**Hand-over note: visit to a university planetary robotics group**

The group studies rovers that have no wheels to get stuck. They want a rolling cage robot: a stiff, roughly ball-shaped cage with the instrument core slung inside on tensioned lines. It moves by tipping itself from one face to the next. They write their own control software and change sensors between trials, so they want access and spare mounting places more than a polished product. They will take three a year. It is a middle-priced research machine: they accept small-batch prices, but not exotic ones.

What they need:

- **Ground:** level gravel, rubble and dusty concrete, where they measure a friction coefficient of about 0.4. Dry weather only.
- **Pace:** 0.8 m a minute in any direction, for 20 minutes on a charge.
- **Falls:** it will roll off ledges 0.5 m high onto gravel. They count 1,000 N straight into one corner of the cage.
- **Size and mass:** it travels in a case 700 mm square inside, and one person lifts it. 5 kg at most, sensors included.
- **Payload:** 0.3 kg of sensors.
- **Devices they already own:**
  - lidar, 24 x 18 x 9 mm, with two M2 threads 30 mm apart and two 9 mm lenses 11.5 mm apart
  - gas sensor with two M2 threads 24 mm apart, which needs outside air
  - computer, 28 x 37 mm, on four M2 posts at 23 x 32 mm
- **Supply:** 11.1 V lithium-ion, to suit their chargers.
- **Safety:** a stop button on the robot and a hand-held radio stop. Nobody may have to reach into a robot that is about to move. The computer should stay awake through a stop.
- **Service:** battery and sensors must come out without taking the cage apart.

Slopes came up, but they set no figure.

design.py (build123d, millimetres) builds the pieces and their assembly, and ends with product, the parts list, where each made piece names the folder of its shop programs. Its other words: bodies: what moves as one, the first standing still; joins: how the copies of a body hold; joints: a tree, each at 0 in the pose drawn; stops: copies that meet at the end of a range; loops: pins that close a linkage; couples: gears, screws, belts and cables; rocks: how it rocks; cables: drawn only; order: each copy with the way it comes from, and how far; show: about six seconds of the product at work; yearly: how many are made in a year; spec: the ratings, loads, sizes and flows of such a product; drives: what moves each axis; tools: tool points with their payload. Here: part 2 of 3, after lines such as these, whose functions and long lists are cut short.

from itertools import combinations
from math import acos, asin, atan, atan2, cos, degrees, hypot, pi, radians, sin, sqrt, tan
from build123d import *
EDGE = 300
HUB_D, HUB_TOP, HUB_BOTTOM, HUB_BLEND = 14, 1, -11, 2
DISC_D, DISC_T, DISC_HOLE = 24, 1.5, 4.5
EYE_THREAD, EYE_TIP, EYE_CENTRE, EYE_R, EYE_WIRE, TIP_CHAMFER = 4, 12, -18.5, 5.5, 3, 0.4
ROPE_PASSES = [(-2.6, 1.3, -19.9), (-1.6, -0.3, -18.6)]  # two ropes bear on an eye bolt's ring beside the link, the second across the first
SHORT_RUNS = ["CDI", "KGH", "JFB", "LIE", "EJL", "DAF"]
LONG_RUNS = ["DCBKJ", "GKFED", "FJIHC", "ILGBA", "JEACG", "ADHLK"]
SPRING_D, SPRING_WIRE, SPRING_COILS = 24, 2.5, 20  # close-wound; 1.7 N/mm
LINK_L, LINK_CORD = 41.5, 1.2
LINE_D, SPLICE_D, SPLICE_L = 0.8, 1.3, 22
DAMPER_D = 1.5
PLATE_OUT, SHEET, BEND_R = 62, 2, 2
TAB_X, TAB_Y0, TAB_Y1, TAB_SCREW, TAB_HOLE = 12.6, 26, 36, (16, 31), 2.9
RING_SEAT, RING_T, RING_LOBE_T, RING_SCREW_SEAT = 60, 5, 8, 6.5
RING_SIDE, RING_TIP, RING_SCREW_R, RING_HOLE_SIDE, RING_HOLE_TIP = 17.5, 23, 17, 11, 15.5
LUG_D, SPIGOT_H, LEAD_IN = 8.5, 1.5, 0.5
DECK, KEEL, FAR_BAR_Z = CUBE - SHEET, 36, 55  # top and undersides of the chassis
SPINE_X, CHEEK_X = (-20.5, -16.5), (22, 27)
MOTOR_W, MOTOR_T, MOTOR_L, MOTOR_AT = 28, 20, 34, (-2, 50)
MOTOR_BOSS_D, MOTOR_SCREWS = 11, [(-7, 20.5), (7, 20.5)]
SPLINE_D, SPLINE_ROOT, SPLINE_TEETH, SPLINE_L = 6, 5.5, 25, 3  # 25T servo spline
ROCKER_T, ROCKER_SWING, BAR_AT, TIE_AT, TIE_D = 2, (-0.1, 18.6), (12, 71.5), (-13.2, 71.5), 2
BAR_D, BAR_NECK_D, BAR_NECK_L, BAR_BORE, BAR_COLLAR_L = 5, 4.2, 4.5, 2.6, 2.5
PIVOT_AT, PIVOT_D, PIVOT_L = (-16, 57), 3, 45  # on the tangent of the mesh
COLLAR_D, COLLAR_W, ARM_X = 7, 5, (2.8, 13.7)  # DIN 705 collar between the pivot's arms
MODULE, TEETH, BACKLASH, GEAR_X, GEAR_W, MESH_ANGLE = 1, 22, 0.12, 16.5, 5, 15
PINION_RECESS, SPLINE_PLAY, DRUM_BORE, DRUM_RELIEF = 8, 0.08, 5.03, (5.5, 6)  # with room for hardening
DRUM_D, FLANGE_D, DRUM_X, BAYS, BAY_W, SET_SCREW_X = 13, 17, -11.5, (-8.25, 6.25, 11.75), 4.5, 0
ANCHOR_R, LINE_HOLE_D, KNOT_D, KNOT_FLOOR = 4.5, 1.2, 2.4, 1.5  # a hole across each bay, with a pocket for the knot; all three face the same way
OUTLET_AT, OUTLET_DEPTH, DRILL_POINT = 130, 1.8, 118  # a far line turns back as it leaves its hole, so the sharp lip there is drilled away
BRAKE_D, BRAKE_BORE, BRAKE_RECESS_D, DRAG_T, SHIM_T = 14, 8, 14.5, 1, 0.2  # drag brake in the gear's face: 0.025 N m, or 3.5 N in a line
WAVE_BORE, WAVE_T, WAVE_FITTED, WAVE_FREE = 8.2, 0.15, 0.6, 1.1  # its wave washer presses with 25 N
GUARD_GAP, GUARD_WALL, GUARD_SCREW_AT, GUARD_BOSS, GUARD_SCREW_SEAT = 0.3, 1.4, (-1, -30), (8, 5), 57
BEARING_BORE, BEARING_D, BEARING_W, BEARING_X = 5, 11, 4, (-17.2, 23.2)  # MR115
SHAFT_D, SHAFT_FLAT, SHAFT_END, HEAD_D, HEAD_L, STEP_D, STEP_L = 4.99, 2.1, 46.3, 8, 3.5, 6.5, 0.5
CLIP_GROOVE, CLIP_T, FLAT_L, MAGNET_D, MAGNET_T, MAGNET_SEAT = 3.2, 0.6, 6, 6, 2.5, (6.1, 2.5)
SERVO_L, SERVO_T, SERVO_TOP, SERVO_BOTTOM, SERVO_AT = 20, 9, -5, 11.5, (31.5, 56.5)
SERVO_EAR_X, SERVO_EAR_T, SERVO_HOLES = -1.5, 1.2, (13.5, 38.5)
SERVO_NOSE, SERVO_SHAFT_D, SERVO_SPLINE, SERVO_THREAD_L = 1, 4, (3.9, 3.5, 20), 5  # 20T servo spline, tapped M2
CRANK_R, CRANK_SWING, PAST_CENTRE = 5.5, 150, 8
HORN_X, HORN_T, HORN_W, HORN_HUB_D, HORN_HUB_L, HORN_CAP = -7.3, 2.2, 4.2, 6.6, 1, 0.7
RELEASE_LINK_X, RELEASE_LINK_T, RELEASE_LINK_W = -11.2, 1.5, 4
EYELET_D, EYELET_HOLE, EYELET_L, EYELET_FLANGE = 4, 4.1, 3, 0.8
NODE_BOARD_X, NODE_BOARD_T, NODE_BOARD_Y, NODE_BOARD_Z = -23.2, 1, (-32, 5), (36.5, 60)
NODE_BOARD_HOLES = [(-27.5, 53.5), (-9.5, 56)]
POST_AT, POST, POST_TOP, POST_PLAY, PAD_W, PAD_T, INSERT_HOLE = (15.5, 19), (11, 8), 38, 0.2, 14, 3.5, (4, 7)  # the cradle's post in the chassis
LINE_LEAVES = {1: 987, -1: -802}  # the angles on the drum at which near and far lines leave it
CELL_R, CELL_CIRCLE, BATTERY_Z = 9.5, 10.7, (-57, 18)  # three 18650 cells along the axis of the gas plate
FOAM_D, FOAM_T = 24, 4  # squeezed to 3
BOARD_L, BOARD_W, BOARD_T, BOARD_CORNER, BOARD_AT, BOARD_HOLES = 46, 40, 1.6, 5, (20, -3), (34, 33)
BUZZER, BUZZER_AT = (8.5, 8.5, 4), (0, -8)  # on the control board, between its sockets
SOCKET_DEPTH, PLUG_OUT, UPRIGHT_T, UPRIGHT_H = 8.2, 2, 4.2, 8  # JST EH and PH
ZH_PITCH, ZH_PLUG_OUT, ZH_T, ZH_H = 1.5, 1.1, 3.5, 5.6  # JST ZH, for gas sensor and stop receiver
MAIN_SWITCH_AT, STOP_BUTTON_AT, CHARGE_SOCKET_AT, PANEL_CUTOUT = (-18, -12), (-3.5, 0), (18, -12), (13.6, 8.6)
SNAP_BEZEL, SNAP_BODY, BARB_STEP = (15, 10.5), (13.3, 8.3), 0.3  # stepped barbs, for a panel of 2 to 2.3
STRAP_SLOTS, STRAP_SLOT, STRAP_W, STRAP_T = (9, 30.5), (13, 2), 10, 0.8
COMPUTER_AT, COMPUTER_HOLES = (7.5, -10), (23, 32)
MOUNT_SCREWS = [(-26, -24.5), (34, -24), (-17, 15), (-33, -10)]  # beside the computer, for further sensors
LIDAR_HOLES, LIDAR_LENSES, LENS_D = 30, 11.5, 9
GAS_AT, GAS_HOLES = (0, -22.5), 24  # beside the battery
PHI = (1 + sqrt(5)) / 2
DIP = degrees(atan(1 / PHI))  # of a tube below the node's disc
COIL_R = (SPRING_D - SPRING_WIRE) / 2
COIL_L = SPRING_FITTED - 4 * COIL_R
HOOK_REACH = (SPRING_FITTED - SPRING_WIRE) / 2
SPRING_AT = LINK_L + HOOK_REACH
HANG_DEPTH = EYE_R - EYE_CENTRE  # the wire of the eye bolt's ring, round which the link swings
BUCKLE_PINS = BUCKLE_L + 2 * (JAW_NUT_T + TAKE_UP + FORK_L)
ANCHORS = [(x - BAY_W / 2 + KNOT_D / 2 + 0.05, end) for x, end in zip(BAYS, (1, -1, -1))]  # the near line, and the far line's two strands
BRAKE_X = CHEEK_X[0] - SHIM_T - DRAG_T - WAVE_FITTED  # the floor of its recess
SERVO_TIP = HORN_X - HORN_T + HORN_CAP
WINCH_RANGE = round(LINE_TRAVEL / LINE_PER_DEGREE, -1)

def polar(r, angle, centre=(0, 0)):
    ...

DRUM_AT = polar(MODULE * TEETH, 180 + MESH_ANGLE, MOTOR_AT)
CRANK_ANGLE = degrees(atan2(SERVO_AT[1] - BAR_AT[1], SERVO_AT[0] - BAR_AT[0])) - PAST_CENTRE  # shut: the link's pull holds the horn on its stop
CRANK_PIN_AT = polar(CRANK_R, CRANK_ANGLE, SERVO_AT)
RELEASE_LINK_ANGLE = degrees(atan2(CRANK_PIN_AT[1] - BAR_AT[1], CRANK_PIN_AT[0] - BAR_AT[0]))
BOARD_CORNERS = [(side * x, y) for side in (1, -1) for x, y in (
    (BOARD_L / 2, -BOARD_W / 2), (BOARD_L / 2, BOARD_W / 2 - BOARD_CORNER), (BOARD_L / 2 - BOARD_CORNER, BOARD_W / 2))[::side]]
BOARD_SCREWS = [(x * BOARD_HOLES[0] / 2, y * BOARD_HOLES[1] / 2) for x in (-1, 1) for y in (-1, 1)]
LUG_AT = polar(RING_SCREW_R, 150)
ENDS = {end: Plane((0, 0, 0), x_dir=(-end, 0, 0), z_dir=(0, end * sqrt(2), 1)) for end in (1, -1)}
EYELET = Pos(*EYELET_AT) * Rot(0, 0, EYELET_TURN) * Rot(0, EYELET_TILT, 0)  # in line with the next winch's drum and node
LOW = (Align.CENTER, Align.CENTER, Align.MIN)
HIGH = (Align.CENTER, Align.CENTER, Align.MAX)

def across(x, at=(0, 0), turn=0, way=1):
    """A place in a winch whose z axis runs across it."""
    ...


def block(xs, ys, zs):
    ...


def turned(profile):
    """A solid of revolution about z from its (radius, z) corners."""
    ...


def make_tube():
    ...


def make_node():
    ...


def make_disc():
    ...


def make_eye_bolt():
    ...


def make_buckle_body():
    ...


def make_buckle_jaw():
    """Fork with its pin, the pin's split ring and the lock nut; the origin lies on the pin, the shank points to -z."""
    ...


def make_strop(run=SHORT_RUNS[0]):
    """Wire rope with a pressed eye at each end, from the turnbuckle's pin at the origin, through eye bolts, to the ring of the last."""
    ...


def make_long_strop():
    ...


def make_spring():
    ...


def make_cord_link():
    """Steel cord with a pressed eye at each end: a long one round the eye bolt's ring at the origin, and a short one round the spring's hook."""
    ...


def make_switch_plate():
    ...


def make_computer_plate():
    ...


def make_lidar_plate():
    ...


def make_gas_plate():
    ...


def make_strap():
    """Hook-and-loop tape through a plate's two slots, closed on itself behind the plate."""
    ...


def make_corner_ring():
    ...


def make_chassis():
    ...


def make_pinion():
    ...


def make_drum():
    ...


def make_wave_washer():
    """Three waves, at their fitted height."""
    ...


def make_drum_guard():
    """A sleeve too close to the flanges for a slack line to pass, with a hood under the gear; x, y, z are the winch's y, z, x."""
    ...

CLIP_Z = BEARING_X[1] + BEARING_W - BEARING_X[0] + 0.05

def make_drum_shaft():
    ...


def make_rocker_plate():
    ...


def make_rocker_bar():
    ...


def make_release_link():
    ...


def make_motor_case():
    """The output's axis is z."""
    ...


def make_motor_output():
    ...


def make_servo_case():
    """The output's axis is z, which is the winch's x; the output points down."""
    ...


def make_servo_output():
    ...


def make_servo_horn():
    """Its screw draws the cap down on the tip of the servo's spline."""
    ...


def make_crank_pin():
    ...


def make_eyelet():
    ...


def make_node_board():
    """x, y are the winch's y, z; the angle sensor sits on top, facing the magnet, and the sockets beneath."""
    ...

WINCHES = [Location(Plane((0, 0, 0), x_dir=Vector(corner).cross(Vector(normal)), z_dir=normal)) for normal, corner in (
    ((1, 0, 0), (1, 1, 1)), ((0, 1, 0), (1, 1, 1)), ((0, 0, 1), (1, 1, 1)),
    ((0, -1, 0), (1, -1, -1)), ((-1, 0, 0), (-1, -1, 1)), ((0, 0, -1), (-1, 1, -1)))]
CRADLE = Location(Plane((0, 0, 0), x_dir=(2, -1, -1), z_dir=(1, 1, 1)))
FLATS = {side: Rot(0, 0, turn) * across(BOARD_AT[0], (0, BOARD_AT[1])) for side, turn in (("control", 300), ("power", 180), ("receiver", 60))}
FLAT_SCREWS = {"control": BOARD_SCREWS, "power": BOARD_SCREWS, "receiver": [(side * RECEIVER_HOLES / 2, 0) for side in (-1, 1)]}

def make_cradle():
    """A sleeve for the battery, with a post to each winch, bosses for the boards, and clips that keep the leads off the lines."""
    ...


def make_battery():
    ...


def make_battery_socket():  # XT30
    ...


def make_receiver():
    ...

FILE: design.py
def make_main_board():
    with BuildPart() as board:
        with BuildSketch():
            Polygon(*BOARD_CORNERS, align=None)
            with Locations(*BOARD_SCREWS):
                Circle(1.2, mode=Mode.SUBTRACT)
        extrude(amount=BOARD_T)
    return board.part


def make_power_board():
    with BuildPart() as board:
        add(make_main_board())
        with Locations(*[(*at, BOARD_T) for at in BATTERY_PADS]):
            Hole(BATTERY_PAD_D / 2)
    return board.part


def make_control_board():
    return make_main_board()


def make_buzzer():
    with BuildPart() as buzzer:
        Box(*BUZZER, align=LOW)
        with Locations((0, 0, BUZZER[2])):
            Hole(1, 1)
    return buzzer.part


def make_socket(pins, pitch=2.5):  # side-entry JST socket with its plug; the origin lies under the mouth, which faces +y
    width = (pins + 1) * pitch
    with BuildPart() as socket:
        add(block((-width / 2, width / 2), (-SOCKET_DEPTH, 0), (0, 4.2)))
        add(block((0.5 - width / 2, width / 2 - 0.5), (0, PLUG_OUT), (0.4, 3.8)))
        add(block((-0.6, 0.6), (-5, 0), (3.6, 4.2)), mode=Mode.SUBTRACT)  # keyway
    return socket.part


def make_upright_socket(pins, pitch, thickness=UPRIGHT_T, height=UPRIGHT_H, plug_out=PLUG_OUT):  # top-entry JST socket with its plug; the origin lies under its middle
    width = (pins + 1) * pitch
    with BuildPart() as socket:
        Box(width, thickness, height - plug_out, align=LOW)
        Box(width - 1, thickness - 0.8, height, align=LOW)
        add(block((-0.6, 0.6), (thickness / 2 - 0.4, thickness / 2), (1, height)), mode=Mode.SUBTRACT)  # keyway
    return socket.part


def make_zh_socket(pins):
    return make_upright_socket(pins, ZH_PITCH, ZH_T, ZH_H, ZH_PLUG_OUT)


def snap_in_body(depth):
    """Bezel on z = 0, body below it, and at each end a sprung barb with two steps, of which the first that clears the plate catches."""
    edge = PANEL_CUTOUT[0] / 2
    barb = [(edge + BARB_STEP, -SHEET), (edge + BARB_STEP, -SHEET - BARB_STEP), (edge + 2 * BARB_STEP, -SHEET - BARB_STEP), (edge - 1, -SHEET - 5)]
    with BuildPart() as body:
        Box(*SNAP_BEZEL, 1.2, align=LOW)
        Box(*SNAP_BODY, depth, align=HIGH)
        with BuildSketch(Plane.XZ):
            Polygon(*[(-x, z) for x, z in barb], *barb[::-1], align=None)
        extrude(amount=2, both=True)
    return body.part


def make_main_switch():
    with BuildPart() as switch:
        add(snap_in_body(9))
        with BuildSketch(Plane.XZ):
            Polygon((-5, 1.2), (5, 1.2), (5, 3.5), (0, 2), (-5, 1.7), align=None)
        extrude(amount=3, both=True)
    return switch.part


def make_charge_socket():
    with BuildPart() as socket:
        add(snap_in_body(9))
        with Locations((0, 0, 1.2)):
            Box(10.4, 4.4, 6, align=HIGH, mode=Mode.SUBTRACT)
            with GridLocations(5, 0, 2, 1), Locations((0, 0, -2)):
                Box(0.6, 0.6, 4, align=HIGH)
    return socket.part


def make_stop_button():
    with BuildPart() as button:
        add(turned([(0, 3.5), (2.2, 3.5), (2.5, 3.2), (2.5, 1), (4.3, 1), (4.3, 0), (3.5, 0), (3.5, -11), (0, -11)]))
    return button.part


def make_computer():
    """A board on four tapped posts, whose tops lie at z = 0."""
    with BuildPart() as computer:
        with BuildSketch(Plane.XY.offset(-3)):
            RectangleRounded(COMPUTER_HOLES[0] + 5, COMPUTER_HOLES[1] + 5, 2.5)
        extrude(amount=-1.2)
        with Locations((0, 0, -3)):
            Box(14, 14, 1.5, align=LOW)
        with Locations((-4, 4, -4.2)):
            Box(12, 8, 2, align=HIGH)
        with GridLocations(*COMPUTER_HOLES, 2, 2):
            Cylinder(2.1, 3, align=HIGH)
            Hole(1, 4.2)
    return computer.part


def sensor_body(size, holes):
    with BuildPart() as body:
        Box(*size, align=HIGH)
        fillet(body.edges().filter_by(Axis.Z), 2)
        with BuildSketch():
            SlotCenterToCenter(holes, 5.5)
        extrude(amount=-4)
        with GridLocations(holes, 0, 2, 1):
            Hole(1, 4)
    return body.part


def make_lidar():
    with BuildPart() as lidar:
        add(sensor_body((24, 18, 9), LIDAR_HOLES))
        with GridLocations(LIDAR_LENSES, 0, 2, 1):
            Cylinder(LENS_D / 2, 4.5, align=LOW)
            with Locations((0, 0, 4.5)):
                Hole(LENS_D / 2 - 1, 1)
    return lidar.part


def make_gas_sensor():
    with BuildPart() as sensor:
        add(sensor_body((18, 13, 8), GAS_HOLES))
        Hole(5, 1.5)
    return sensor.part


# ---------------------------------------------------------------- standard parts

KEYS = {2: 1.5, 2.5: 2, 3: 2.5}
CAP_HEADS = {2: 3.8, 2.5: 4.5, 3: 5.5}
BUTTON_HEADS = {2.5: (4.7, 1.4, 1.5), 3: (5.7, 1.65, 2)}
LOCK_NUTS = {2.5: (5, 2, 2.75), 4: (7, 3.2, 5)}


def keyed(profile, top, key, depth):
    with BuildPart() as screw:
        add(turned(profile))
        with BuildSketch(Plane.XY.offset(top)):
            RegularPolygon(key / 2, 6, major_radius=False)
        extrude(amount=-depth, mode=Mode.SUBTRACT)
    return screw.part


def shank(d, length):
    return [(d / 2, 0), (d / 2, 0.12 * d - length), (0.38 * d, -length), (0, -length)]


def make_cap_screw(d, length):
    r = CAP_HEADS[d] / 2
    return keyed([(0, d), (r - 0.2, d), (r, d - 0.2), (r, 0), *shank(d, length)], d, KEYS[d], 0.55 * d)


def make_button_screw(d, length):
    head, high, key = BUTTON_HEADS[d]
    return keyed([(0, high), (0.22 * head, high), (0.4 * head, 0.6 * high), (head / 2, 0.25), (head / 2, 0), *shank(d, length)], high, key, 0.65 * high)


def make_set_screw(d, length):
    return keyed([(0, 0), *shank(d, length)], 0, d / 2, 0.6 * d)


def make_tapping_screw():
    with BuildPart() as screw:
        add(turned([(0, 1.8), (1.4, 1.8), (2.1, 1), (2.1, 0), (1.1, 0), (1.1, -4.7), (0.2, -6.5), (0, -6.5)]))
        with Locations((0, 0, 1.8)), PolarLocations(0, 2, angular_range=180):
            Box(2.2, 0.5, 1, align=HIGH, mode=Mode.SUBTRACT)
    return screw.part


def make_nut(d, flats, high):
    with BuildPart() as nut:
        with BuildSketch():
            RegularPolygon(flats / 2, 6, major_radius=False)
        extrude(amount=high)
        Hole(d / 2)
    return nut.part


def make_lock_nut(d):
    flats, body, high = LOCK_NUTS[d]
    with BuildPart() as nut:
        with BuildSketch():
            RegularPolygon(flats / 2, 6, major_radius=False)
        extrude(amount=body)
        with Locations((0, 0, body)):
            Cone(0.47 * flats, 0.4 * flats, high - body, align=LOW)
        Hole(d / 2)
    return nut.part


def make_sleeve(bore, d, length):
    with BuildPart() as sleeve:
        Cylinder(d / 2, length, align=LOW)
        if bore:
            Hole(bore / 2)
    return sleeve.part


def make_insert(d, length):
    return turned([(d / 2, 0), (d / 2, -length), (d / 2 + 0.5, -length), (d / 2 + 0.5, 0)])


def make_dowel(d, length):
    return turned([(0, 0), (0.4 * d, 0), (d / 2, 0.1 * d), (d / 2, length - 0.1 * d), (0.4 * d, length), (0, length)])


def make_pivot_collar():
    with BuildPart() as collar:
        Cylinder(COLLAR_D / 2, COLLAR_W)
        Hole(PIVOT_D / 2 + 0.01)
        with Locations(Rot(-90, 0, 0)):
            Cylinder(1, COLLAR_D, align=LOW, mode=Mode.SUBTRACT)  # M2
    return collar.part


def make_bearing_inner():
    return make_sleeve(BEARING_BORE, 6.8, BEARING_W)


def make_bearing_outer():
    return turned([(3.5, 0.3), (4.7, 0.3), (4.7, 0), (BEARING_D / 2, 0), (BEARING_D / 2, BEARING_W), (4.7, BEARING_W), (4.7, BEARING_W - 0.3), (3.5, BEARING_W - 0.3)])


def make_clip():
    with BuildPart() as clip:
        add(make_sleeve(CLIP_GROOVE, 7, CLIP_T))
        with BuildSketch():
            Polygon((1.35, 0), (1.35, 1.5), (2, 3.5), (-2, 3.5), (-1.35, 1.5), (-1.35, 0), align=None)
        extrude(amount=CLIP_T, mode=Mode.SUBTRACT)
    return clip.part


# ---------------------------------------------------------------- places

# The nodes about the core's centre; the cage stands on I, J and L
NODES = dict(A=(PHI, 0, 1), B=(0, -1, PHI), C=(0, 1, PHI), D=(1, PHI, 0), E=(PHI, 0, -1), F=(1, -PHI, 0))
NODES = {k: Vector(v) * EDGE / 2 for k, v in NODES.items()}
NODES.update({k: -NODES[opposite] for k, opposite in zip("GHIJKL", "EFBCDA")})
EDGES = [a + b for a, b in combinations(NODES, 2) if (NODES[a] - NODES[b]).length < EDGE + 1]
UP = -(NODES["I"] + NODES["J"] + NODES["L"]).normalized()
STUD_RISE = UP.dot(-NODES["I"].normalized())
HEIGHT = (NODES["I"].length + EYE_TIP) * STUD_RISE + (EYE_THREAD / 2 - TIP_CHAMFER) * sqrt(1 - STUD_RISE**2)
CORE = Pos(0, 0, HEIGHT) * Location(Plane((0, 0, 0), x_dir=(0, 1, 0), z_dir=UP)).inverse()


def point(place, *at):
    return (place * Pos(*at)).position if at else place.position


def way(place, *direction):
    return (point(place, *direction) - place.position).normalized()


def frame(origin, z_dir, toward):
    """A place on a line, with its x axis as near to 'toward' as it can be."""
    z_dir = Vector(z_dir).normalized()
    return Location(Plane(origin, x_dir=Vector(toward) - z_dir * z_dir.dot(Vector(toward)), z_dir=z_dir))


CENTRE = CORE.position
AT = {k: point(CORE, *v) for k, v in NODES.items()}
OUT = {k: (p - CENTRE).normalized() for k, p in AT.items()}
WINCH = [CORE * place for place in WINCHES]
PAIRS = ["CJ", "AL", "DK", "EG", "BI", "HF"]  # each winch's near and far node
END_OF = {k: WINCH[i] * Location(ENDS[end]) for i, pair in enumerate(PAIRS) for k, end in zip(pair, (1, -1))}
FAIRLEAD = {k: place * Rot(0, 0, -120) * EYELET for k, place in END_OF.items()}  # a line runs straight under its winch to the eyelet on the next one's end
EXIT = {k: point(place, 0, 0, EYELET_FLANGE) for k, place in FAIRLEAD.items()}
HANG = {k: AT[k] - OUT[k] * HANG_DEPTH for k in NODES}

NODE_PLACES = [frame(AT[k], OUT[k], AT[next(e for e in EDGES if k in e).replace(k, "")] - AT[k]) for k in NODES]
TUBE_PLACES = [frame((AT[a] + AT[b]) / 2, AT[a] - AT[b], OUT[a] + OUT[b]) for a, b in EDGES]
RUNS = [*SHORT_RUNS, *LONG_RUNS]
EYE_PLACES = {k: frame(AT[k], OUT[k], AT[next(run[-2] for run in RUNS if run[-1] == k)] - AT[k]) for k in NODES}
LINE_PLACES = {k: frame(HANG[k], EXIT[k] - HANG[k], way(eye, 1, 0, 0)) for k, eye in EYE_PLACES.items()}


def in_eye(k, other):
    """Where the rope along an edge lies in node k's eye bolt: one ends on the ring, and two pass through it."""
    toward = point(EYE_PLACES[k].inverse(), *AT[other])
    edge = round(degrees(atan2(toward.Y, toward.X)) / 72) % 5
    x, z = polar(EYE_R, -DIP, (0, EYE_CENTRE))
    return point(EYE_PLACES[k], *(ROPE_PASSES[edge % 2] if edge else (x, 0, z)))


BUCKLE_PLACES = {run: frame((in_eye(a, b) + in_eye(b, a)) / 2, in_eye(b, a) - in_eye(a, b), OUT[a].cross(OUT[b])) for run in RUNS for a, b in [run[:2]]}
JAW_PLACES = {run: place * Pos(0, 0, BUCKLE_PINS / 2) for run, place in BUCKLE_PLACES.items()}

RING_PLACES = [END_OF[k] * Pos(0, 0, RING_SEAT) for k in "CEBH"]
RING_SCREW_PLACES = [END_OF[k] * Pos(*LUG_AT, RING_SEAT) for pair in PAIRS for k in pair]
PLATE = {kind: CORE * frame(Vector(normal).normalized() * PLATE_OUT, normal, Vector(normal).cross(Vector(normal[0], 0, 0))) for kind, normal in dict(
    switch=(1, -1, 1), computer=(1, 1, -1), lidar=(-1, 1, 1), gas=(-1, -1, -1)).items()}
TAB_PLACES = [Pos(sx * TAB_SCREW[0], sy * TAB_SCREW[1], DECK) for sx in (-1, 1) for sy in (-1, 1)]
MOUNT_PLACES = [PLATE["computer"] * Pos(*at) for at in MOUNT_SCREWS]
DEVICE_SCREW_PLACES = [*[PLATE["computer"] * Pos(*COMPUTER_AT) * at for at in GridLocations(*COMPUTER_HOLES, 2, 2).local_locations], *MOUNT_PLACES,
                       *[PLATE[kind] * Pos(*at) * Pos(s * pitch / 2, 0) for kind, at, pitch in (("lidar", (0, 0), LIDAR_HOLES), ("gas", GAS_AT, GAS_HOLES)) for s in (-1, 1)]]
SLEEVE = CORE * CRADLE
BOARD = {side: SLEEVE * place for side, place in FLATS.items()}
BOARD_SCREW_PLACES = [BOARD[side] * Pos(*at, BOARD_T) for side, screws in FLAT_SCREWS.items() for at in screws]

# Sockets: the middle of the mouth on the board, and the angle by which it is turned from facing +y
NODE_SOCKETS = dict(trunk=(-11.5, NODE_BOARD_Z[0], 180), motor=(NODE_BOARD_Y[1], 43, -90), servo=(NODE_BOARD_Y[1], 54, -90))
# Upright sockets: their middles
POWER_SOCKETS = {6: (-14, 1), 5: (0, 1), 4: (14, 1), 2: (-14, 8.5), 3: (0, 8.5), 1: (14, 8.5), "link": (13, -6)}
CONTROL_SOCKETS = dict(link=(-14, -1), lidar=(-14, 5.5), switches=(-1, 12), computer=(14, 5.5), receiver=(14, -0.5), gas=(14, -6.5))
BATTERY_PADS, BATTERY_PAD_D = [(-3, 15.5), (-9, 15.5)], 1.7  # plus and minus
NODE_BOARD = across(NODE_BOARD_X - NODE_BOARD_T)
NODE_SOCKET = {k: NODE_BOARD * Pos(x, y) * Rot(0, 0, turn) * Rot(0, 180, 0) for k, (x, y, turn) in NODE_SOCKETS.items()}
POWER_SOCKET = {k: BOARD["power"] * Pos(*at, BOARD_T) for k, at in POWER_SOCKETS.items()}
CONTROL_SOCKET = {k: BOARD["control"] * Pos(*at, BOARD_T) for k, at in CONTROL_SOCKETS.items()}

DRUM = across(0, DRUM_AT, MESH_ANGLE)
PINION = across(0, MOTOR_AT, MESH_ANGLE + 180 / TEETH)
CRANK = across(0, SERVO_AT, CRANK_ANGLE)
ROCKER_OUT = MOTOR_W / 2 + ROCKER_T


def in_winches(piece, *places):
    """Copies of a piece at the same places in all six winches."""
    return [winch * place * piece for winch in WINCH for place in places]


if __name__ == "__main__":
    tube, node, disc, eye_bolt, eye_nut = make_tube(), make_node(), make_disc(), make_eye_bolt(), make_lock_nut(4)
    buckle_body, buckle_jaw, strop, long_strop = make_buckle_body(), make_buckle_jaw(), make_strop(), make_long_strop()
    spring, cord_link = make_spring(), make_cord_link()
    corner_ring, ring_screw, insert, eyelet = make_corner_ring(), make_cap_screw(3, 10), make_insert(3, 5), make_eyelet()
    device_screw, mount_nut, tapping_screw = make_cap_screw(2, 5), make_nut(2, 4, 1.6), make_tapping_screw()
    power_socket, signal_socket, link_socket = make_upright_socket(4, 2.5), make_upright_socket(4, 2), make_upright_socket(5, 2)
    assembly = Compound(children=[
        *[place * tube for place in TUBE_PLACES],  # Tube
        *[place * node for place in NODE_PLACES],  # Node
        *[place * eye_bolt for place in EYE_PLACES.values()],  # Eye bolt
        *[place * Pos(0, 0, HUB_TOP) * disc for place in NODE_PLACES],  # Disc
        *[place * Pos(0, 0, HUB_TOP + DISC_T) * eye_nut for place in NODE_PLACES],  # Eye nut
        *[BUCKLE_PLACES[run] * buckle_body for run in SHORT_RUNS],  # Turnbuckle body
        *[place * buckle_jaw for place in JAW_PLACES.values()],  # Turnbuckle jaw
        *[JAW_PLACES[run] * strop for run in SHORT_RUNS],  # Strop
        *[JAW_PLACES[run] * long_strop for run in LONG_RUNS],  # Long strop
        *[place * cord_link for place in LINE_PLACES.values()],  # Cord link
        *[place * Pos(0, 0, LINK_L) * spring for place in LINE_PLACES.values()],  # Spring
        *in_winches(make_chassis(), Location()),  # Chassis
        *in_winches(make_insert(2.5, 4), *TAB_PLACES),  # Tab insert
        *[place * Pos(0, 0, SPIGOT_H) * insert for place in RING_SCREW_PLACES],  # Lug insert
        *in_winches(eyelet, *[Location(plane) * EYELET for plane in ENDS.values()]),  # Eyelet
        *in_winches(make_bearing_outer(), *[DRUM * Pos(0, 0, x) for x in BEARING_X]),  # Bearing outer ring
        *in_winches(make_bearing_inner(), *[DRUM * Pos(0, 0, x) for x in BEARING_X]),  # Bearing inner ring
        *in_winches(make_drum(), DRUM),  # Drum
        *in_winches(make_wave_washer(), DRUM * Pos(0, 0, BRAKE_X)),  # Wave washer
        *in_winches(make_sleeve(BRAKE_BORE, BRAKE_D, DRAG_T), DRUM * Pos(0, 0, BRAKE_X + WAVE_FITTED)),  # Drag washer
        *in_winches(make_sleeve(BRAKE_BORE, BRAKE_D, SHIM_T), DRUM * Pos(0, 0, CHEEK_X[0] - SHIM_T)),  # Brake shim
        *in_winches(make_drum_guard(), across(0, DRUM_AT)),  # Drum guard
        *in_winches(tapping_screw, Pos(*GUARD_SCREW_AT, GUARD_SCREW_SEAT)),  # Guard screw
        *in_winches(make_drum_shaft(), DRUM * Pos(0, 0, BEARING_X[0])),  # Drum shaft
        *in_winches(make_sleeve(0, MAGNET_D, MAGNET_T), DRUM * Pos(0, 0, BEARING_X[0] - HEAD_L + MAGNET_SEAT[1] - MAGNET_T)),  # Magnet
        *in_winches(make_clip(), DRUM * Pos(0, 0, BEARING_X[0] + CLIP_Z)),  # Clip
        *in_winches(make_set_screw(3, 6), DRUM * Pos(0, -SHAFT_FLAT - 6, SET_SCREW_X) * Rot(90, 0, 0)),  # Set screw
        *in_winches(make_motor_case(), across(0, MOTOR_AT)),  # Motor case
        *in_winches(make_motor_output(), PINION),  # Motor output
        *in_winches(make_pinion(), PINION * Pos(0, 0, GEAR_X)),  # Pinion
        *in_winches(make_sleeve(3.2, 7, 0.5), PINION * Pos(0, 0, GEAR_X + SPLINE_L)),  # Pinion washer
        *in_winches(make_button_screw(3, 6), PINION * Pos(0, 0, GEAR_X + SPLINE_L + 0.5)),  # Pinion screw
        *in_winches(make_rocker_plate(), across(-ROCKER_OUT), across(MOTOR_W / 2)),  # Rocker plate
        *in_winches(make_cap_screw(2, 6), *[across(s * ROCKER_OUT, (MOTOR_AT[0] + y, MOTOR_AT[1] + z), way=s) for s in (-1, 1) for y, z in MOTOR_SCREWS]),  # Motor screw
        *in_winches(make_dowel(TIE_D, 2 * ROCKER_OUT), across(-ROCKER_OUT, TIE_AT)),  # Tie pin
        *in_winches(make_dowel(PIVOT_D, PIVOT_L), across(CHEEK_X[1] - PIVOT_L - 1, PIVOT_AT)),  # Pivot pin
        *in_winches(make_pivot_collar(), across(0, PIVOT_AT)),  # Pivot collar
        *in_winches(make_set_screw(2, 3), Pos(0, *PIVOT_AT) * Pos(0, 0, PIVOT_D / 2 + 3)),  # Collar screw
        *in_winches(make_rocker_bar(), across(-MOTOR_W / 2, BAR_AT)),  # Rocker bar
        *in_winches(make_sleeve(4.3, 6, BAR_COLLAR_L), across(-MOTOR_W / 2, BAR_AT)),  # Bar collar
        *in_winches(make_cap_screw(2.5, 40), across(-ROCKER_OUT, BAR_AT, way=-1)),  # Bar bolt
        *in_winches(make_lock_nut(2.5), across(ROCKER_OUT, BAR_AT)),  # Bar nut
        *in_winches(make_servo_case(), across(0, SERVO_AT)),  # Servo case
        *in_winches(make_servo_output(), CRANK),  # Servo output
        *in_winches(make_servo_horn(), CRANK),  # Servo horn
        *in_winches(make_cap_screw(2, 4), across(HORN_X - HORN_T, SERVO_AT, way=-1)),  # Horn screw
        *in_winches(make_crank_pin(), across(HORN_X - HORN_T, CRANK_PIN_AT, way=-1)),  # Crank pin
        *in_winches(make_release_link(), across(RELEASE_LINK_X, BAR_AT, RELEASE_LINK_ANGLE)),  # Release link
        *in_winches(tapping_screw, *[across(SERVO_EAR_X + SERVO_EAR_T, (y, SERVO_AT[1])) for y in SERVO_HOLES]),  # Servo screw
        *in_winches(make_node_board(), NODE_BOARD),  # Node board
        *in_winches(tapping_screw, *[across(NODE_BOARD_X - NODE_BOARD_T, at, way=-1) for at in NODE_BOARD_HOLES]),  # Node board screw
        *in_winches(make_socket(4), NODE_SOCKET["trunk"]),  # Trunk socket
        *in_winches(make_socket(3), NODE_SOCKET["motor"]),  # Motor socket
        *in_winches(make_socket(3, 2), NODE_SOCKET["servo"]),  # Servo socket
        SLEEVE * make_cradle(),  # Cradle-1
        *in_winches(insert, Pos(*POST_AT, POST_TOP)),  # Cradle insert
        *in_winches(make_button_screw(3, 8), Pos(*POST_AT, POST_TOP + PAD_T)),  # Cradle screw
        SLEEVE * make_battery(),  # Battery-1
        SLEEVE * Pos(0, 0, BATTERY_Z[1]) * make_battery_socket(),  # Battery socket-1
        PLATE["gas"] * Pos(0, 0, -SHEET - FOAM_T) * make_sleeve(0, FOAM_D, FOAM_T),  # Battery pad-1
        BOARD["receiver"] * make_receiver(),  # Stop receiver-1
        BOARD["control"] * make_control_board(),  # Control board-1
        BOARD["power"] * make_power_board(),  # Power board-1
        *[place * tapping_screw for place in BOARD_SCREW_PLACES],  # Board screw
        *[POWER_SOCKET[n] * power_socket for n in range(1, 7)],  # Power socket
        *[place * link_socket for place in (POWER_SOCKET["link"], CONTROL_SOCKET["link"])],  # Link socket
        *[CONTROL_SOCKET[k] * signal_socket for k in ("lidar", "computer")],  # Signal socket
        CONTROL_SOCKET["gas"] * make_zh_socket(4),  # Gas socket-1
        CONTROL_SOCKET["receiver"] * make_zh_socket(5),  # Receiver socket-1
        CONTROL_SOCKET["switches"] * make_upright_socket(6, 2),  # Switch socket-1
        BOARD["control"] * Pos(*BUZZER_AT, BOARD_T) * make_buzzer(),  # Buzzer-1
        *[place * corner_ring for place in RING_PLACES],  # Corner ring
        *[place * Pos(0, 0, RING_SCREW_SEAT) * ring_screw for place in RING_SCREW_PLACES],  # Ring screw
        PLATE["switch"] * make_switch_plate(),  # Switch plate-1
        PLATE["computer"] * make_computer_plate(),  # Computer plate-1
        PLATE["lidar"] * make_lidar_plate(),  # Lidar plate-1
        PLATE["gas"] * make_gas_plate(),  # Gas plate-1
        *in_winches(make_button_screw(2.5, 6), *[place * Pos(0, 0, SHEET) for place in TAB_PLACES]),  # Tab screw
        PLATE["switch"] * Pos(*MAIN_SWITCH_AT) * make_main_switch(),  # Main switch-1
        PLATE["switch"] * Pos(*STOP_BUTTON_AT) * make_stop_button(),  # Stop button-1
        PLATE["switch"] * Pos(*STOP_BUTTON_AT, -SHEET - 2) * make_nut(7, 9, 2),  # Button nut-1
        PLATE["switch"] * Pos(*CHARGE_SOCKET_AT) * make_charge_socket(),  # Charge socket-1

        PLATE["switch"] * Pos(0, STRAP_SLOTS[1]) * make_strap(),  # Strap-1
        PLATE["computer"] * Pos(*COMPUTER_AT, -SHEET) * make_computer(),  # Computer-1
        PLATE["lidar"] * Pos(0, 0, -SHEET) * make_lidar(),  # Lidar-1
        PLATE["gas"] * Pos(*GAS_AT, -SHEET) * make_gas_sensor(),  # Gas sensor-1
        *[place * device_screw for place in DEVICE_SCREW_PLACES],  # Device screw
        *[place * Pos(0, 0, -SHEET) * Rot(180, 0, 0) * mount_nut for place in MOUNT_PLACES],  # Mount nut
    ])


def made(name, material, finish, **more):
    return {name: {"folder": name.lower().replace(" ", "_"), "material": material, "finish": finish, **more}}


def bought(name, what, material=None, finish=None, grams=None, **more):
    given = {"material": material, "finish": finish, "grams": grams}
    return {name: {"bought": what, **{k: v for k, v in given.items() if v}, **more}}


def thread(d, pitch, start, end, male=False):
    return {"male": male, "d": d, "pitch": pitch, "from": start, "to": end}


MOTOR = "brushless bus servo 34 x 20 x 28, steel gears, driver and 12 bit encoder, multi-turn, 11.1 V, 2.8 A, 1.8 N m, 100 rpm"
SERVO = "digital coreless sub-micro servo 20 x 9 x 20, 333 Hz, metal gears, with horn, 5 V, 0.5 A, 0.12 N m, 0.06 s for 60 deg"
BEARING = "ball bearing MR115-2Z, 5 x 11 x 4"
TURNBUCKLE = "closed turnbuckle M4, fork and fork, with pins, rings and lock nuts, 90 to 128 between pins, stainless"
ROPE = "stainless wire rope 1.5 mm, 7 x 19, with a thimble and two pressed eyes"
STAINLESS, STEEL, BLACK = "stainless steel 304", "stainless steel", "blackened steel"

PIECES = {
    **made("Tube", "aluminium 6061-T6", "satin anodised aluminium"),
    **made("Node", "PETG", "#e01b1b plastic"),
    **made("Disc", STAINLESS, STEEL),
    **made("Spring", "stainless spring steel 301", STEEL),
    **made("Switch plate", "steel DC01", "white paint"),
    **made("Computer plate", "steel DC01", "white paint"),
    **made("Lidar plate", "steel DC01", "white paint"),
    **made("Gas plate", "steel DC01", "white paint"),
    **made("Corner ring", "mild steel S235", "white paint"),
    **made("Chassis", "PETG", "white plastic"),
    **made("Cradle", "PETG", "black plastic"),
    **made("Rocker plate", "steel DC01", "white paint"),
    **made("Rocker bar", "stainless steel 303", STEEL),
    **made("Release link", "aluminium 5052-H32", "aluminium"),
    **made("Pinion", "alloy steel 42CrMo4", BLACK),
    **made("Drum", "alloy steel 42CrMo4", BLACK, threads=[thread(3, 0.5, [0, -FLANGE_D / 2, SET_SCREW_X], [0, -DRUM_BORE / 2, SET_SCREW_X])]),
    **made("Drum guard", "PETG", "black plastic"),
    **made("Drum shaft", "stainless steel 303", STEEL),
    **made("Node board", "FR4", "black plastic"),
    **made("Power board", "FR4", "black plastic"),
    **made("Control board", "FR4", "black plastic"),
    **bought("Eye bolt", "eye bolt M4 x 23, eye 8, stainless", STAINLESS, STEEL, 5, threads=[thread(4, 0.7, [0, 0, EYE_TIP], [0, 0, -8], True)]),
    **bought("Eye nut", "ISO10511 M4", finish=STEEL),
    **bought("Turnbuckle body", TURNBUCKLE, STAINLESS, STEEL, 9),
    **bought("Turnbuckle jaw", TURNBUCKLE, STAINLESS, STEEL, 10),
    **bought("Strop", f"{ROPE}, short", STAINLESS, STEEL, 5),
    **bought("Long strop", f"{ROPE}, long", STAINLESS, STEEL, 10),
    **bought("Cord link", "stainless steel cord 1.2 mm, 7 x 19, with two pressed eyes", STAINLESS, STEEL, 0.8),
    **bought("Motor case", MOTOR, "aluminium", "#22262b plastic", 50,
             threads=[thread(2, 0.4, [*at, s * MOTOR_W / 2], [*at, s * (MOTOR_W / 2 - 5)]) for at in MOTOR_SCREWS for s in (1, -1)]),
    **bought("Motor output", MOTOR, "steel", "steel", 3, threads=[thread(3, 0.5, [0, 0, GEAR_X + SPLINE_L - 0.1], [0, 0, GEAR_X + SPLINE_L - 7])]),
    **bought("Servo case", SERVO, "PC", "#1473b0 plastic", 7.5),
    **bought("Servo output", SERVO, "brass", "brass", 0.44, threads=[thread(2, 0.4, [0, 0, SERVO_TIP], [0, 0, SERVO_TIP + SERVO_THREAD_L])]),
    **bought("Servo horn", SERVO, "aluminium", "aluminium", 0.3, threads=[thread(2, 0.4, [CRANK_R, 0, HORN_X - HORN_T], [CRANK_R, 0, HORN_X])]),
    **bought("Horn screw", "ISO4762 M2x4", finish=STEEL),
    **bought("Wave washer", "wave spring washer 8 x 14 x 0.15, for 8 mm shaft, 25 N", "spring steel", BLACK, 0.12, flexible=True),
    **bought("Drag washer", "carbon drag washer for fishing reels, 8 x 14 x 1", "carbon fibre", "black plastic", 0.15),
    **bought("Brake shim", "shim ring 8 x 14 x 0.2, steel, DIN 988", "steel", "steel", 0.16),
    **bought("Bearing outer ring", BEARING, "bearing steel", "steel", 1.2),
    **bought("Bearing inner ring", BEARING, "bearing steel", "steel", 0.5),
    **bought("Eyelet", "flanged ceramic line eyelet 4 x 2.4 x 3", "ceramic", "white plastic", 0.1),
    **bought("Bar collar", "nylon spacer 4.3 x 6 x 2.5", "PA6", "white plastic", 0.05),
    **bought("Magnet", "MAGNET 6x2.5"),  # magnetised across its diameter
    **bought("Clip", "DIN6799 3.2"),
    **bought("Set screw", "ISO4026 M3x6"),
    **bought("Pinion washer", "ISO7089 M3"),
    **bought("Pinion screw", "ISO7380 M3x6", finish=BLACK),
    **bought("Motor screw", "ISO4762 M2x6", finish=STEEL),
    **bought("Tie pin", "ISO2338 2x32"),
    **bought("Pivot pin", "hardened dowel pin 3 m6 x 45, DIN 6325", "bearing steel", "steel", 2.5),
    **bought("Pivot collar", "shaft collar DIN 705 A 3 x 7 x 5", "steel", "zinc steel", 1.2, threads=[thread(2, 0.4, [0, COLLAR_D / 2, 0], [0, PIVOT_D / 2, 0])]),
    **bought("Collar screw", "ISO4026 M2x3"),
    **bought("Crank pin", "shoulder screw 2.5 x 1.8, M2, head 4.5 x 1", STAINLESS, STEEL, 0.2, threads=[thread(2, 0.4, [0, 0, 0], [0, 0, -HORN_T], True)]),
    **bought("Bar bolt", "ISO4762 M2.5x40", finish=STEEL),
    **bought("Bar nut", "ISO10511 M2.5", finish=STEEL),
    **bought("Tab insert", "INSERT M2.5x4"),
    **bought("Lug insert", "INSERT M3x5"),
    **bought("Cradle insert", "INSERT M3x5"),
    **bought("Tab screw", "ISO7380 M2.5x6", finish=STEEL),
    **bought("Ring screw", "ISO4762 M3x10", finish=BLACK),
    **bought("Cradle screw", "ISO7380 M3x8", finish=BLACK),
    **bought("Device screw", "ISO4762 M2x5", finish=BLACK),
    **bought("Mount nut", "ISO4032 M2"),
    **bought("Servo screw", "TAPPING 2.2x6.5"),
    **bought("Node board screw", "TAPPING 2.2x6.5"),
    **bought("Guard screw", "TAPPING 2.2x6.5"),
    **bought("Board screw", "TAPPING 2.2x6.5"),
    **bought("Trunk socket", "JST EH 4-pin side-entry socket with plug, 3 A", "PA6", "black plastic", 0.6),
    **bought("Power socket", "JST EH 4-pin top-entry socket with plug, 3 A", "PA6", "black plastic", 0.6),
    **bought("Link socket", "JST PH 5-pin top-entry socket with plug, 2 A", "PA6", "black plastic", 0.5),
    **bought("Signal socket", "JST PH 4-pin top-entry socket with plug, 2 A", "PA6", "black plastic", 0.4),
    **bought("Gas socket", "JST ZH 4-pin top-entry socket with plug, 1 A", "PA6", "black plastic", 0.2),
    **bought("Receiver socket", "JST ZH 5-pin top-entry socket with plug, 1 A", "PA6", "black plastic", 0.25),
    **bought("Motor socket", "JST EH 3-pin side-entry socket with plug, 3 A", "PA6", "black plastic", 0.5),
    **bought("Servo socket", "JST PH 3-pin side-entry socket with plug, 2 A", "PA6", "black plastic", 0.4),
    **bought("Switch socket", "JST PH 6-pin top-entry socket with plug, 2 A", "PA6", "black plastic", 0.6),
    **bought("Buzzer", "surface-mount magnetic buzzer 8.5 x 8.5 x 4, 3.3 V 0.1 A, 90 dB at 100 mm", "PA6", "black plastic", 0.6),
    **bought("Battery socket", "XT30 socket, 15 A, 30 A peak", "PA6", "yellow plastic", 1.5),
    **bought("Battery", "lithium-ion pack 3S1P 18650, 11.1 V 2500 mAh 20 A, 40 x 35 x 75, with protection and balancing board, thermistor and fixed XT30 plug",
             "lithium-ion", "black plastic", 150),
    **bought("Battery pad", "self-adhesive foam pad 24 x 4", "foam", "black foam", 0.5),
    **bought("Stop receiver", "radio stop receiver 868 MHz for a hand-held dead man's switch, relay contact 1 A, 5 V 0.2 W", "PC", "black plastic", 6),
    **bought("Main switch", "snap-in rocker switch 15 x 10.5, for panels of 2 to 2.3 mm, 1-pole, 3 A", "PA6", "#b3121f plastic", 2),
    **bought("Stop button", "latching panel push button 7 mm with nut, break contact, 1 A", "PA6", "#b3121f plastic", 1.5, threads=[thread(7, 0.75, [0, 0, 0], [0, 0, -11], True)]),
    **bought("Button nut", "latching panel push button 7 mm with nut, break contact, 1 A", "brass", "nickel", 0.5, threads=[thread(7, 0.75, [0, 0, 0], [0, 0, 2])]),
    **bought("Charge socket", "snap-in 2-pin charging socket, for panels of 2 to 2.3 mm, keyed, 3 A", "PA6", "#b3121f plastic", 2),
    **bought("Strap", "hook-and-loop tape 10 mm, cut to length", "nylon webbing", "grey plastic", 0.3),
    **bought("Computer", "Linux computer module 28 x 37 with neural accelerator and wireless LAN, on four M2 posts, 5 V 2 W", "FR4", "#15181a plastic", 9,
             threads=[thread(2, 0.4, list(at.position), list(at.position - Vector(0, 0, 4.2))) for at in GridLocations(*COMPUTER_HOLES, 2, 2).local_locations]),
    **bought("Lidar", "time-of-flight lidar module, 8 m, 5 V 0.4 W", "PC", "black plastic", 6,
             threads=[thread(2, 0.4, [s * LIDAR_HOLES / 2, 0, 0], [s * LIDAR_HOLES / 2, 0, -4]) for s in (-1, 1)]),
    **bought("Gas sensor", "multi-gas sensor module, I2C, 3.3 V 0.1 W", "PC", "black plastic", 4,
             threads=[thread(2, 0.4, [s * GAS_HOLES / 2, 0, 0], [s * GAS_HOLES / 2, 0, -4]) for s in (-1, 1)]),
}

# ---------------------------------------------------------------- bodies, joins and joints

X, Y, Z = (1, 0, 0), (0, 1, 0), (0, 0, 1)
SIX = range(len(WINCH))
NUMBER = {k: n + 1 for n, k in enumerate(NODES)}


def xyz(vector):
    return [round(v, 4) for v in vector]


def copies(name, count=1, first=0):
    return [f"{name}-{first + n + 1}" for n in range(count)]


PER_WINCH = {"Tab insert": 4, "Lug insert": 2, "Eyelet": 2, "Bearing outer ring": 2, "Bearing inner ring": 2, "Rocker plate": 2,
             "Motor screw": 4, "Servo screw": 2, "Node board screw": 2, "Tab screw": 4, "Ring screw": 2}


def of(i, *names):
    """The copies of these pieces in winch i."""
    return [copy for name in names for copy in copies(name, PER_WINCH.get(name, 1), i * PER_WINCH.get(name, 1))]


NODE_SOCKET_NAMES = ("Trunk socket", "Motor socket", "Servo socket")
POWER_SOCKET_COPIES = [*copies("Power socket", 6), "Link socket-1"]
CONTROL_SOCKET_COPIES = [*copies("Signal socket", 2), "Gas socket-1", "Receiver socket-1", "Link socket-2", "Switch socket-1"]
BODIES = {"cage": [], **{f"spring {k}": [f"Cord link-{n}", f"Spring-{n}"] for k, n in NUMBER.items()}, "core": [
    *[copy for i in SIX for copy in of(i, "Chassis", "Tab insert", "Lug insert", "Eyelet", "Bearing outer ring", "Brake shim", "Drum guard", "Guard screw", "Pivot pin",
                                       "Pivot collar", "Collar screw", "Servo case", "Servo screw", "Node board", "Node board screw", *NODE_SOCKET_NAMES, "Tab screw",
                                       "Ring screw", "Cradle insert", "Cradle screw")],
    *copies("Board screw", len(BOARD_SCREW_PLACES)), *copies("Corner ring", 4), *copies("Device screw", 12), *copies("Mount nut", 4), *POWER_SOCKET_COPIES, *CONTROL_SOCKET_COPIES,
    *[f"{name}-1" for name in ("Cradle", "Battery", "Battery socket", "Battery pad", "Control board", "Buzzer", "Power board", "Stop receiver", "Switch plate", "Computer plate",
                               "Lidar plate", "Gas plate", "Main switch", "Stop button", "Button nut", "Charge socket", "Strap", "Computer", "Lidar", "Gas sensor")]]}
BODIES["cage"] = [*copies("Tube", 30), *copies("Node", 12)]

STROPS = [*copies("Strop", len(SHORT_RUNS)), *copies("Long strop", len(LONG_RUNS))]
JOINS = [
    *[[strop, other, "linked"] for n, (strop, run) in enumerate(zip(STROPS, RUNS)) for other in (f"Turnbuckle jaw-{n + 1}", f"Eye bolt-{NUMBER[run[-1]]}")],
    *[[f"Cord link-{n}", f"Spring-{n}", "linked"] for n in NUMBER.values()],
    *[[insert, "Cradle-1", "press"] for insert in copies("Cradle insert", 6)],
    ["Battery socket-1", "Cradle-1", "glue"], ["Battery pad-1", "Gas plate-1", "glue"],
    ["Main switch-1", "Switch plate-1", "snap"], ["Charge socket-1", "Switch plate-1", "snap"], ["Strap-1", "Switch plate-1", "tie"],
    *[[socket, "Power board-1", "solder"] for socket in POWER_SOCKET_COPIES],
    *[[socket, "Control board-1", "solder"] for socket in CONTROL_SOCKET_COPIES],
    ["Buzzer-1", "Control board-1", "solder"],
]

# For the step over edge IJ the drums are wound by whole teeth, which shifts and turns the core against its springs. Four are then freed in turn,
# each so many ms after the first: all at once they would skid the cage
WOUND = {n: round(teeth * 360 / TEETH, 1) for n, teeth in {1: 18, 2: 29, 3: 24, 4: -28, 5: 2, 6: -29}.items()}
FREED = {5: 0, 2: 5, 6: 10, 3: 15}
WOUND_SHIFT, WOUND_TURN, WOUND_ABOUT = Vector(-5, 10, -43), 19, Vector(2, -5, 8).normalized()

LEADING = 2
CORE_PER_DEGREE = {"slide": WOUND_SHIFT.length / WOUND[LEADING], "turn": WOUND_TURN / WOUND[LEADING]}
JOINTS = [
    *[{"name": f"spring {k}", "type": "ball", "on": "cage", "moves": f"spring {k}", "at": xyz(HANG[k]), "axis": xyz(way(LINE_PLACES[k], *Z)), "slack": True} for k in NODES],
    {"name": "core", "type": "turn-slide", "on": "cage", "moves": "core", "at": xyz(CENTRE), "axis": xyz(WOUND_SHIFT.normalized()), "about": xyz(WOUND_ABOUT),
     "range": {name: [round(side * ratio * WINCH_RANGE, 1) for side in (-1, 1)] for name, ratio in CORE_PER_DEGREE.items()}},
]
LOOPS, DRIVES, STOPS = [], [], []
COUPLES = [{"follows": f"core.{name}", "drive": f"winch {LEADING}", "ratio": ratio, "cable": True} for name, ratio in CORE_PER_DEGREE.items()]
for i, winch in enumerate(WINCH):
    n, axis = i + 1, xyz(way(winch, *X))
    BODIES[f"drum {n}"] = of(i, "Drum", "Wave washer", "Drag washer", "Drum shaft", "Magnet", "Clip", "Set screw", "Bearing inner ring")
    BODIES[f"rocker {n}"] = of(i, "Motor case", "Rocker plate", "Motor screw", "Tie pin", "Rocker bar", "Bar collar", "Bar bolt", "Bar nut")
    BODIES[f"pinion {n}"] = of(i, "Motor output", "Pinion", "Pinion washer", "Pinion screw")
    BODIES[f"crank {n}"] = of(i, "Servo output", "Servo horn", "Horn screw", "Crank pin")
    BODIES[f"link {n}"] = of(i, "Release link")
    JOINS += [
        *[[copy, f"Chassis-{n}", "press"] for copy in of(i, "Tab insert", "Lug insert", "Bearing outer ring", "Pivot pin")],
        *[[copy, f"Chassis-{n}", "glue"] for copy in of(i, "Eyelet", "Brake shim")],
        *[[f"Tie pin-{n}", plate, "press"] for plate in of(i, "Rocker plate")],
        *[[socket, f"Node board-{n}", "solder"] for socket in of(i, *NODE_SOCKET_NAMES)],
        [f"Magnet-{n}", f"Drum shaft-{n}", "glue"], [f"Clip-{n}", f"Drum shaft-{n}", "snap"],
    ]
    for name, on, moves, x, at, more in (
            ("winch", "core", "drum", 0, DRUM_AT, {"range": [-WINCH_RANGE, WINCH_RANGE]}),
            ("rocker", "core", "rocker", 0, PIVOT_AT, {"range": list(ROCKER_SWING)}),
            ("pinion", f"rocker {n}", "pinion", GEAR_X, MOTOR_AT, {}),
            ("release", "core", "crank", SERVO_TOP, SERVO_AT, {"range": [0, CRANK_SWING]}),
            ("link", f"crank {n}", "link", RELEASE_LINK_X, CRANK_PIN_AT, {})):
        JOINTS.append({"name": f"{name} {n}", "type": "hinge", "on": on, "moves": f"{moves} {n}", "at": xyz(point(winch, x, *at)), "axis": axis, **more})
    LOOPS.append({"between": [f"link {n}", f"rocker {n}"], "at": xyz(point(winch, RELEASE_LINK_X, *BAR_AT)), "axis": axis})
    STOPS.append({"joint": f"release {n}", "at": 0, "between": of(i, "Servo horn", "Chassis")})
    COUPLES.append({"follows": f"pinion {n}", "drive": f"winch {n}", "ratio": -1, "between": of(i, "Pinion", "Drum")})  # only while the release is shut
    DRIVES += [{"joint": f"winch {n}", "by": of(i, "Motor case", "Motor output"), "rated": 0.6, "peak": 1.15, "speed": 600},
               {"joint": f"release {n}", "by": of(i, "Servo case", "Servo output"), "rated": 0.04, "peak": 0.12, "speed": 1000}]

# ---------------------------------------------------------------- order of assembly


def put(names, place=None, direction=Z, travel=30):
    names = [names] if isinstance(names, str) else names
    return {"put": names, **({"from": xyz(way(place, *direction)), "travel": travel} if place is not None else {})}


def built(name, steps, place=None, direction=Z, travel=30):
    """A group that is built aside and then brought in."""
    return [{"group": name, "steps": steps}, put(f"@{name}", place, direction, travel)]


def winch_steps(i):
    n, winch = i + 1, WINCH[i]
    left, down = (-1, 0, 0), (0, 0, -1)
    ends = [END_OF[k] for k in PAIRS[i]]
    outer, inner, plates, screws, eyelets = (of(i, name) for name in ("Bearing outer ring", "Bearing inner ring", "Rocker plate", "Motor screw", "Eyelet"))
    rocker = [put(of(i, "Motor case", "Motor output")), put(plates[0], winch, left), put(plates[1], winch, X), put(screws[:2], winch, left), put(screws[2:], winch, X),
              put(of(i, "Tie pin"), winch, left, 50), *[put(copy, winch, X) for copy in of(i, "Pinion", "Pinion washer", "Pinion screw")]]
    servo = [put(of(i, "Servo case", "Servo output", "Servo horn")), *[put(copy, winch, left) for copy in of(i, "Horn screw", "Release link", "Crank pin")],
             put(of(i, "Rocker bar"), winch, X, 50), put(of(i, "Bar collar"), winch, left)]
    drum = [put(of(i, "Drum")), put(of(i, "Drum guard"), winch, left, 50), *[put(copy, winch, X) for copy in of(i, "Wave washer", "Drag washer")]]
    return [
        put(of(i, "Chassis")), put(of(i, "Tab insert"), winch),
        *[put(copy, end) for copy, end in zip(of(i, "Lug insert"), ends)], *[put(copy, end * EYELET) for copy, end in zip(eyelets, ends)],
        put([outer[0], inner[0]], winch, left), put([outer[1], inner[1]], winch, X),
        {"put": of(i, "Brake shim"), "path": [xyz(way(winch, *left) * 3), xyz(way(winch, *down) * 50)]},
        *built(f"drum {n}", drum, winch, down, 50), put(of(i, "Guard screw"), winch),
        *built(f"shaft {n}", [put(of(i, "Drum shaft")), put(of(i, "Magnet"), winch, left)], winch, left, 70),
        put(of(i, "Clip"), winch * DRUM, (0, -1, 0), 40),
        put(of(i, "Set screw"), winch * DRUM, (0, -1, 0), 40),  # with the drum pushed against its brake, onto a 0.5 feeler gauge between gear and cheek
        {"group": f"motor {n}", "steps": rocker},
        {"put": [f"@motor {n}"], "path": [xyz(way(winch, 0, *polar(1, MESH_ANGLE)) * 2.2), xyz(way(winch, *Z) * 50)]},
        {"put": of(i, "Pivot collar"), "path": [xyz(way(winch, *Z) * 8), xyz(way(winch, *Y) * -40)]},
        put(of(i, "Pivot pin"), winch, X, 60), put(of(i, "Collar screw"), winch),
        *built(f"servo {n}", servo, winch, Z, 50), put(of(i, "Servo screw"), winch, X, 50),
        put(of(i, "Bar bolt"), winch, left, 60), put(of(i, "Bar nut"), winch, X),
        *built(f"node {n}", [put(of(i, "Node board")), put(of(i, *NODE_SOCKET_NAMES), winch, left)], winch, left), put(of(i, "Node board screw"), winch, left),
    ]


INSIDE = (0, 0, -1)
DEVICE_SCREWS = dict(computer=copies("Device screw", 8), lidar=copies("Device screw", 2, 8), gas=copies("Device screw", 2, 10))
PLATE_STEPS = {
    "switch": [put(["Main switch-1", "Stop button-1", "Charge socket-1"], PLATE["switch"]), put("Button nut-1", PLATE["switch"], INSIDE),
               {"put": ["Strap-1"], "in_place": "threaded"}],
    **{kind: [put(devices, PLATE[kind], INSIDE), put(DEVICE_SCREWS[kind], PLATE[kind])]
       for kind, devices in (("computer", "Computer-1"), ("lidar", "Lidar-1"), ("gas", ["Gas sensor-1", "Battery pad-1"]))},
}
PLATE_STEPS["computer"].append(put(copies("Mount nut", 4), PLATE["computer"], INSIDE))
CORE_STEPS = [
    put("Cradle-1"), *[put(of(i, "Cradle insert"), WINCH[i]) for i in SIX], put("Battery socket-1", SLEEVE),
    *built("control", [put("Control board-1"), put([*CONTROL_SOCKET_COPIES, "Buzzer-1"], BOARD["control"])], BOARD["control"]), put(copies("Board screw", 4), BOARD["control"]),
    *built("power", [put("Power board-1"), put(POWER_SOCKET_COPIES, BOARD["power"])], BOARD["power"]), put(copies("Board screw", 4, 4), BOARD["power"]),
    put("Stop receiver-1", BOARD["receiver"]), put(copies("Board screw", 2, 8), BOARD["receiver"]),
    *[step for i in SIX for step in (*built(f"winch {i + 1}", winch_steps(i), WINCH[i], Z, 60), put(of(i, "Cradle screw"), WINCH[i], Z, 60))],
    *[step for n, ring in enumerate(RING_PLACES) for step in (
        put(f"Corner ring-{n + 1}", ring, Z, 50),
        put([f"Ring screw-{m + 1}" for m, screw in enumerate(RING_SCREW_PLACES) if (screw.position - ring.position).length < RING_TIP], ring, Z, 50))],
    # With the drum's three pockets turned to the guard's threading holes, each outlet faces its slot. Each line is threaded through eyelet, slot and drum,
    # knotted in its pocket and wound on by the motor; it is renewed so with one plate off
    put("Battery-1", SLEEVE, INSIDE, 100),  # it plugs itself in, and pulls out again once the gas plate is off
    *[step for kind, steps in PLATE_STEPS.items() for step in built(f"{kind} plate", [put(f"{kind.capitalize()} plate-1"), *steps], PLATE[kind], Z, 70)],
    *[put(of(i, "Tab screw"), WINCH[i]) for i in SIX],
]
ORDER = [
    *built("core", CORE_STEPS),  # held on a fixture until its lines are tied
    *[put(f"Node-{n + 1}", place, Z, 300) for n, place in enumerate(NODE_PLACES)],
    # No triangle closes by itself: the nodes stand back on a fixture, all tubes are started in their sockets, and the nodes close inward together
    {"put": copies("Tube", len(EDGES)), "from": Z, "travel": 800, "aside": {f"Node-{n}": xyz(OUT[k] * EDGE) for k, n in NUMBER.items()}},
    *[step for n, place in enumerate(NODE_PLACES) for step in (
        {"put": [f"Eye bolt-{n + 1}"], "path": [xyz(way(place, *INSIDE) * 60), xyz(way(place, *polar(cos(radians(15)), 36), sin(radians(15))) * 200)]},
        put(f"Disc-{n + 1}", place), put(f"Eye nut-{n + 1}", place))],
    *[put([f"Turnbuckle body-{n + 1}", f"Turnbuckle jaw-{n + 1}", f"Turnbuckle jaw-{n + 7}"], BUCKLE_PLACES[run], X, 300) for n, run in enumerate(SHORT_RUNS)],
    # The last eye of a run is pressed on a hand-taut rope, with the turnbuckle 8 further open; it then draws its five edges up to 150 N
    *[{"put": [strop], "in_place": "threaded"} for strop in STROPS],
    # The lines' knots and splices are first set with 150 N; each link's second eye is then pressed with its spring held at the fitted length
    *[step for k, n in NUMBER.items() for step in (
        put(f"Spring-{n}", NODE_PLACES[n - 1], (*polar(1, 36), 0.6), 300), {"put": [f"Cord link-{n}"], "in_place": "threaded"})],
]

# ---------------------------------------------------------------- ropes, lines and leads


def cable(d, finish, *stations):
    """Stations are (body, point); the cable leaves each toward the next and arrives from the last."""
    points = [p for _, p in stations]
    headings = [(b - a).normalized() for a, b in zip(points, points[1:])]
    headings = [headings[0], *[(a + b).normalized() for a, b in zip(headings, headings[1:])], headings[-1]]
    return {"d": d, "finish": finish, "through": [[body, xyz(p), xyz(h)] for (body, p), h in zip(stations, headings)]}


# A loop of shock cord through each coil stretches with it, and damps it by rubbing
DAMPERS = [cable(DAMPER_D, "light grey plastic", *[(f"spring {k}", point(place, 0, -COIL_R - y, SPRING_AT + z * (COIL_L / 2 + 1.5) + dz)) for y, z, dz in (
    (4, 0, 0), (4, 1, -3), (0, 1, 3), (-4, 1, -3), (-4, -1, 3), (0, -1, -3), (4, -1, 3), (4, 0, 0))]) for k, place in LINE_PLACES.items()]


def winding(i, x, end):
    """A line from its hole in the drum to where it leaves; near and far lines are wound in opposite senses."""
    start, stop = MESH_ANGLE + (OUTLET_AT if end < 0 else 90 + degrees(acos(2 * ANCHOR_R / DRUM_D))), LINE_LEAVES[end]
    angles = [start + end * 90 * n for n in range(round(abs(stop - start) / 90))] + [stop]
    stations = [["core" if a == stop else f"drum {i + 1}", xyz(point(WINCH[i], x + abs(a - start) / 360 * LINE_D, *polar((DRUM_D + LINE_D) / 2, a, DRUM_AT))),
                 xyz(way(WINCH[i], 0, *polar(end, a + 90)))] for a in angles]
    return {"d": LINE_D, "finish": "light grey plastic", "through": stations}


# The lines are pre-stretched, low-creep polyethylene braid. A near line has a locked eye splice on its hook, and a far line's bight is hitched round its own,
# so that nothing can slide; their turns on the drums stay as at mid-travel
LINES = []
for i, pair in enumerate(PAIRS):
    for (x, end), side in zip(ANCHORS, (0, -1, 1)):
        k, wound = pair[end < 0], winding(i, x, end)
        hook = point(LINE_PLACES[k], 0, 0, SPRING_AT + HOOK_REACH + SPRING_WIRE / 2) + way(FAIRLEAD[k], 0, 1, 0) * side
        throat, mouth = (point(FAIRLEAD[k], 0, 0.6 * side, z) for z in (-EYELET_L, EYELET_FLANGE))
        line = cable(LINE_D, "light grey plastic", ("core", Vector(wound["through"][-1][1])), ("core", throat), ("core", mouth), (f"spring {k}", hook))
        line["through"][1][2], line["through"][2][2] = line["through"][0][2], line["through"][3][2]  # taut on both sides of the eyelet
        LINES += [wound, line]
        if end > 0:
            LINES.append(cable(SPLICE_D, "light grey plastic", (f"spring {k}", hook + (mouth - hook).normalized() * SPLICE_L), (f"spring {k}", hook)))


def plug(socket):
    """Where a lead leaves the plug in a node board's socket, heading along z."""
    return socket * Pos(0, PLUG_OUT, 2.1) * Rot(-90, 0, 0)


def atop(socket, x=0, height=UPRIGHT_H):
    """Where a lead leaves the plug in an upright socket."""
    return socket * Pos(x, 0, height)


def behind(kind, at, depth):
    """Where a lead leaves the back of a device in a plate."""
    return PLATE[kind] * Pos(*at, -depth) * Rot(180, 0, 0)
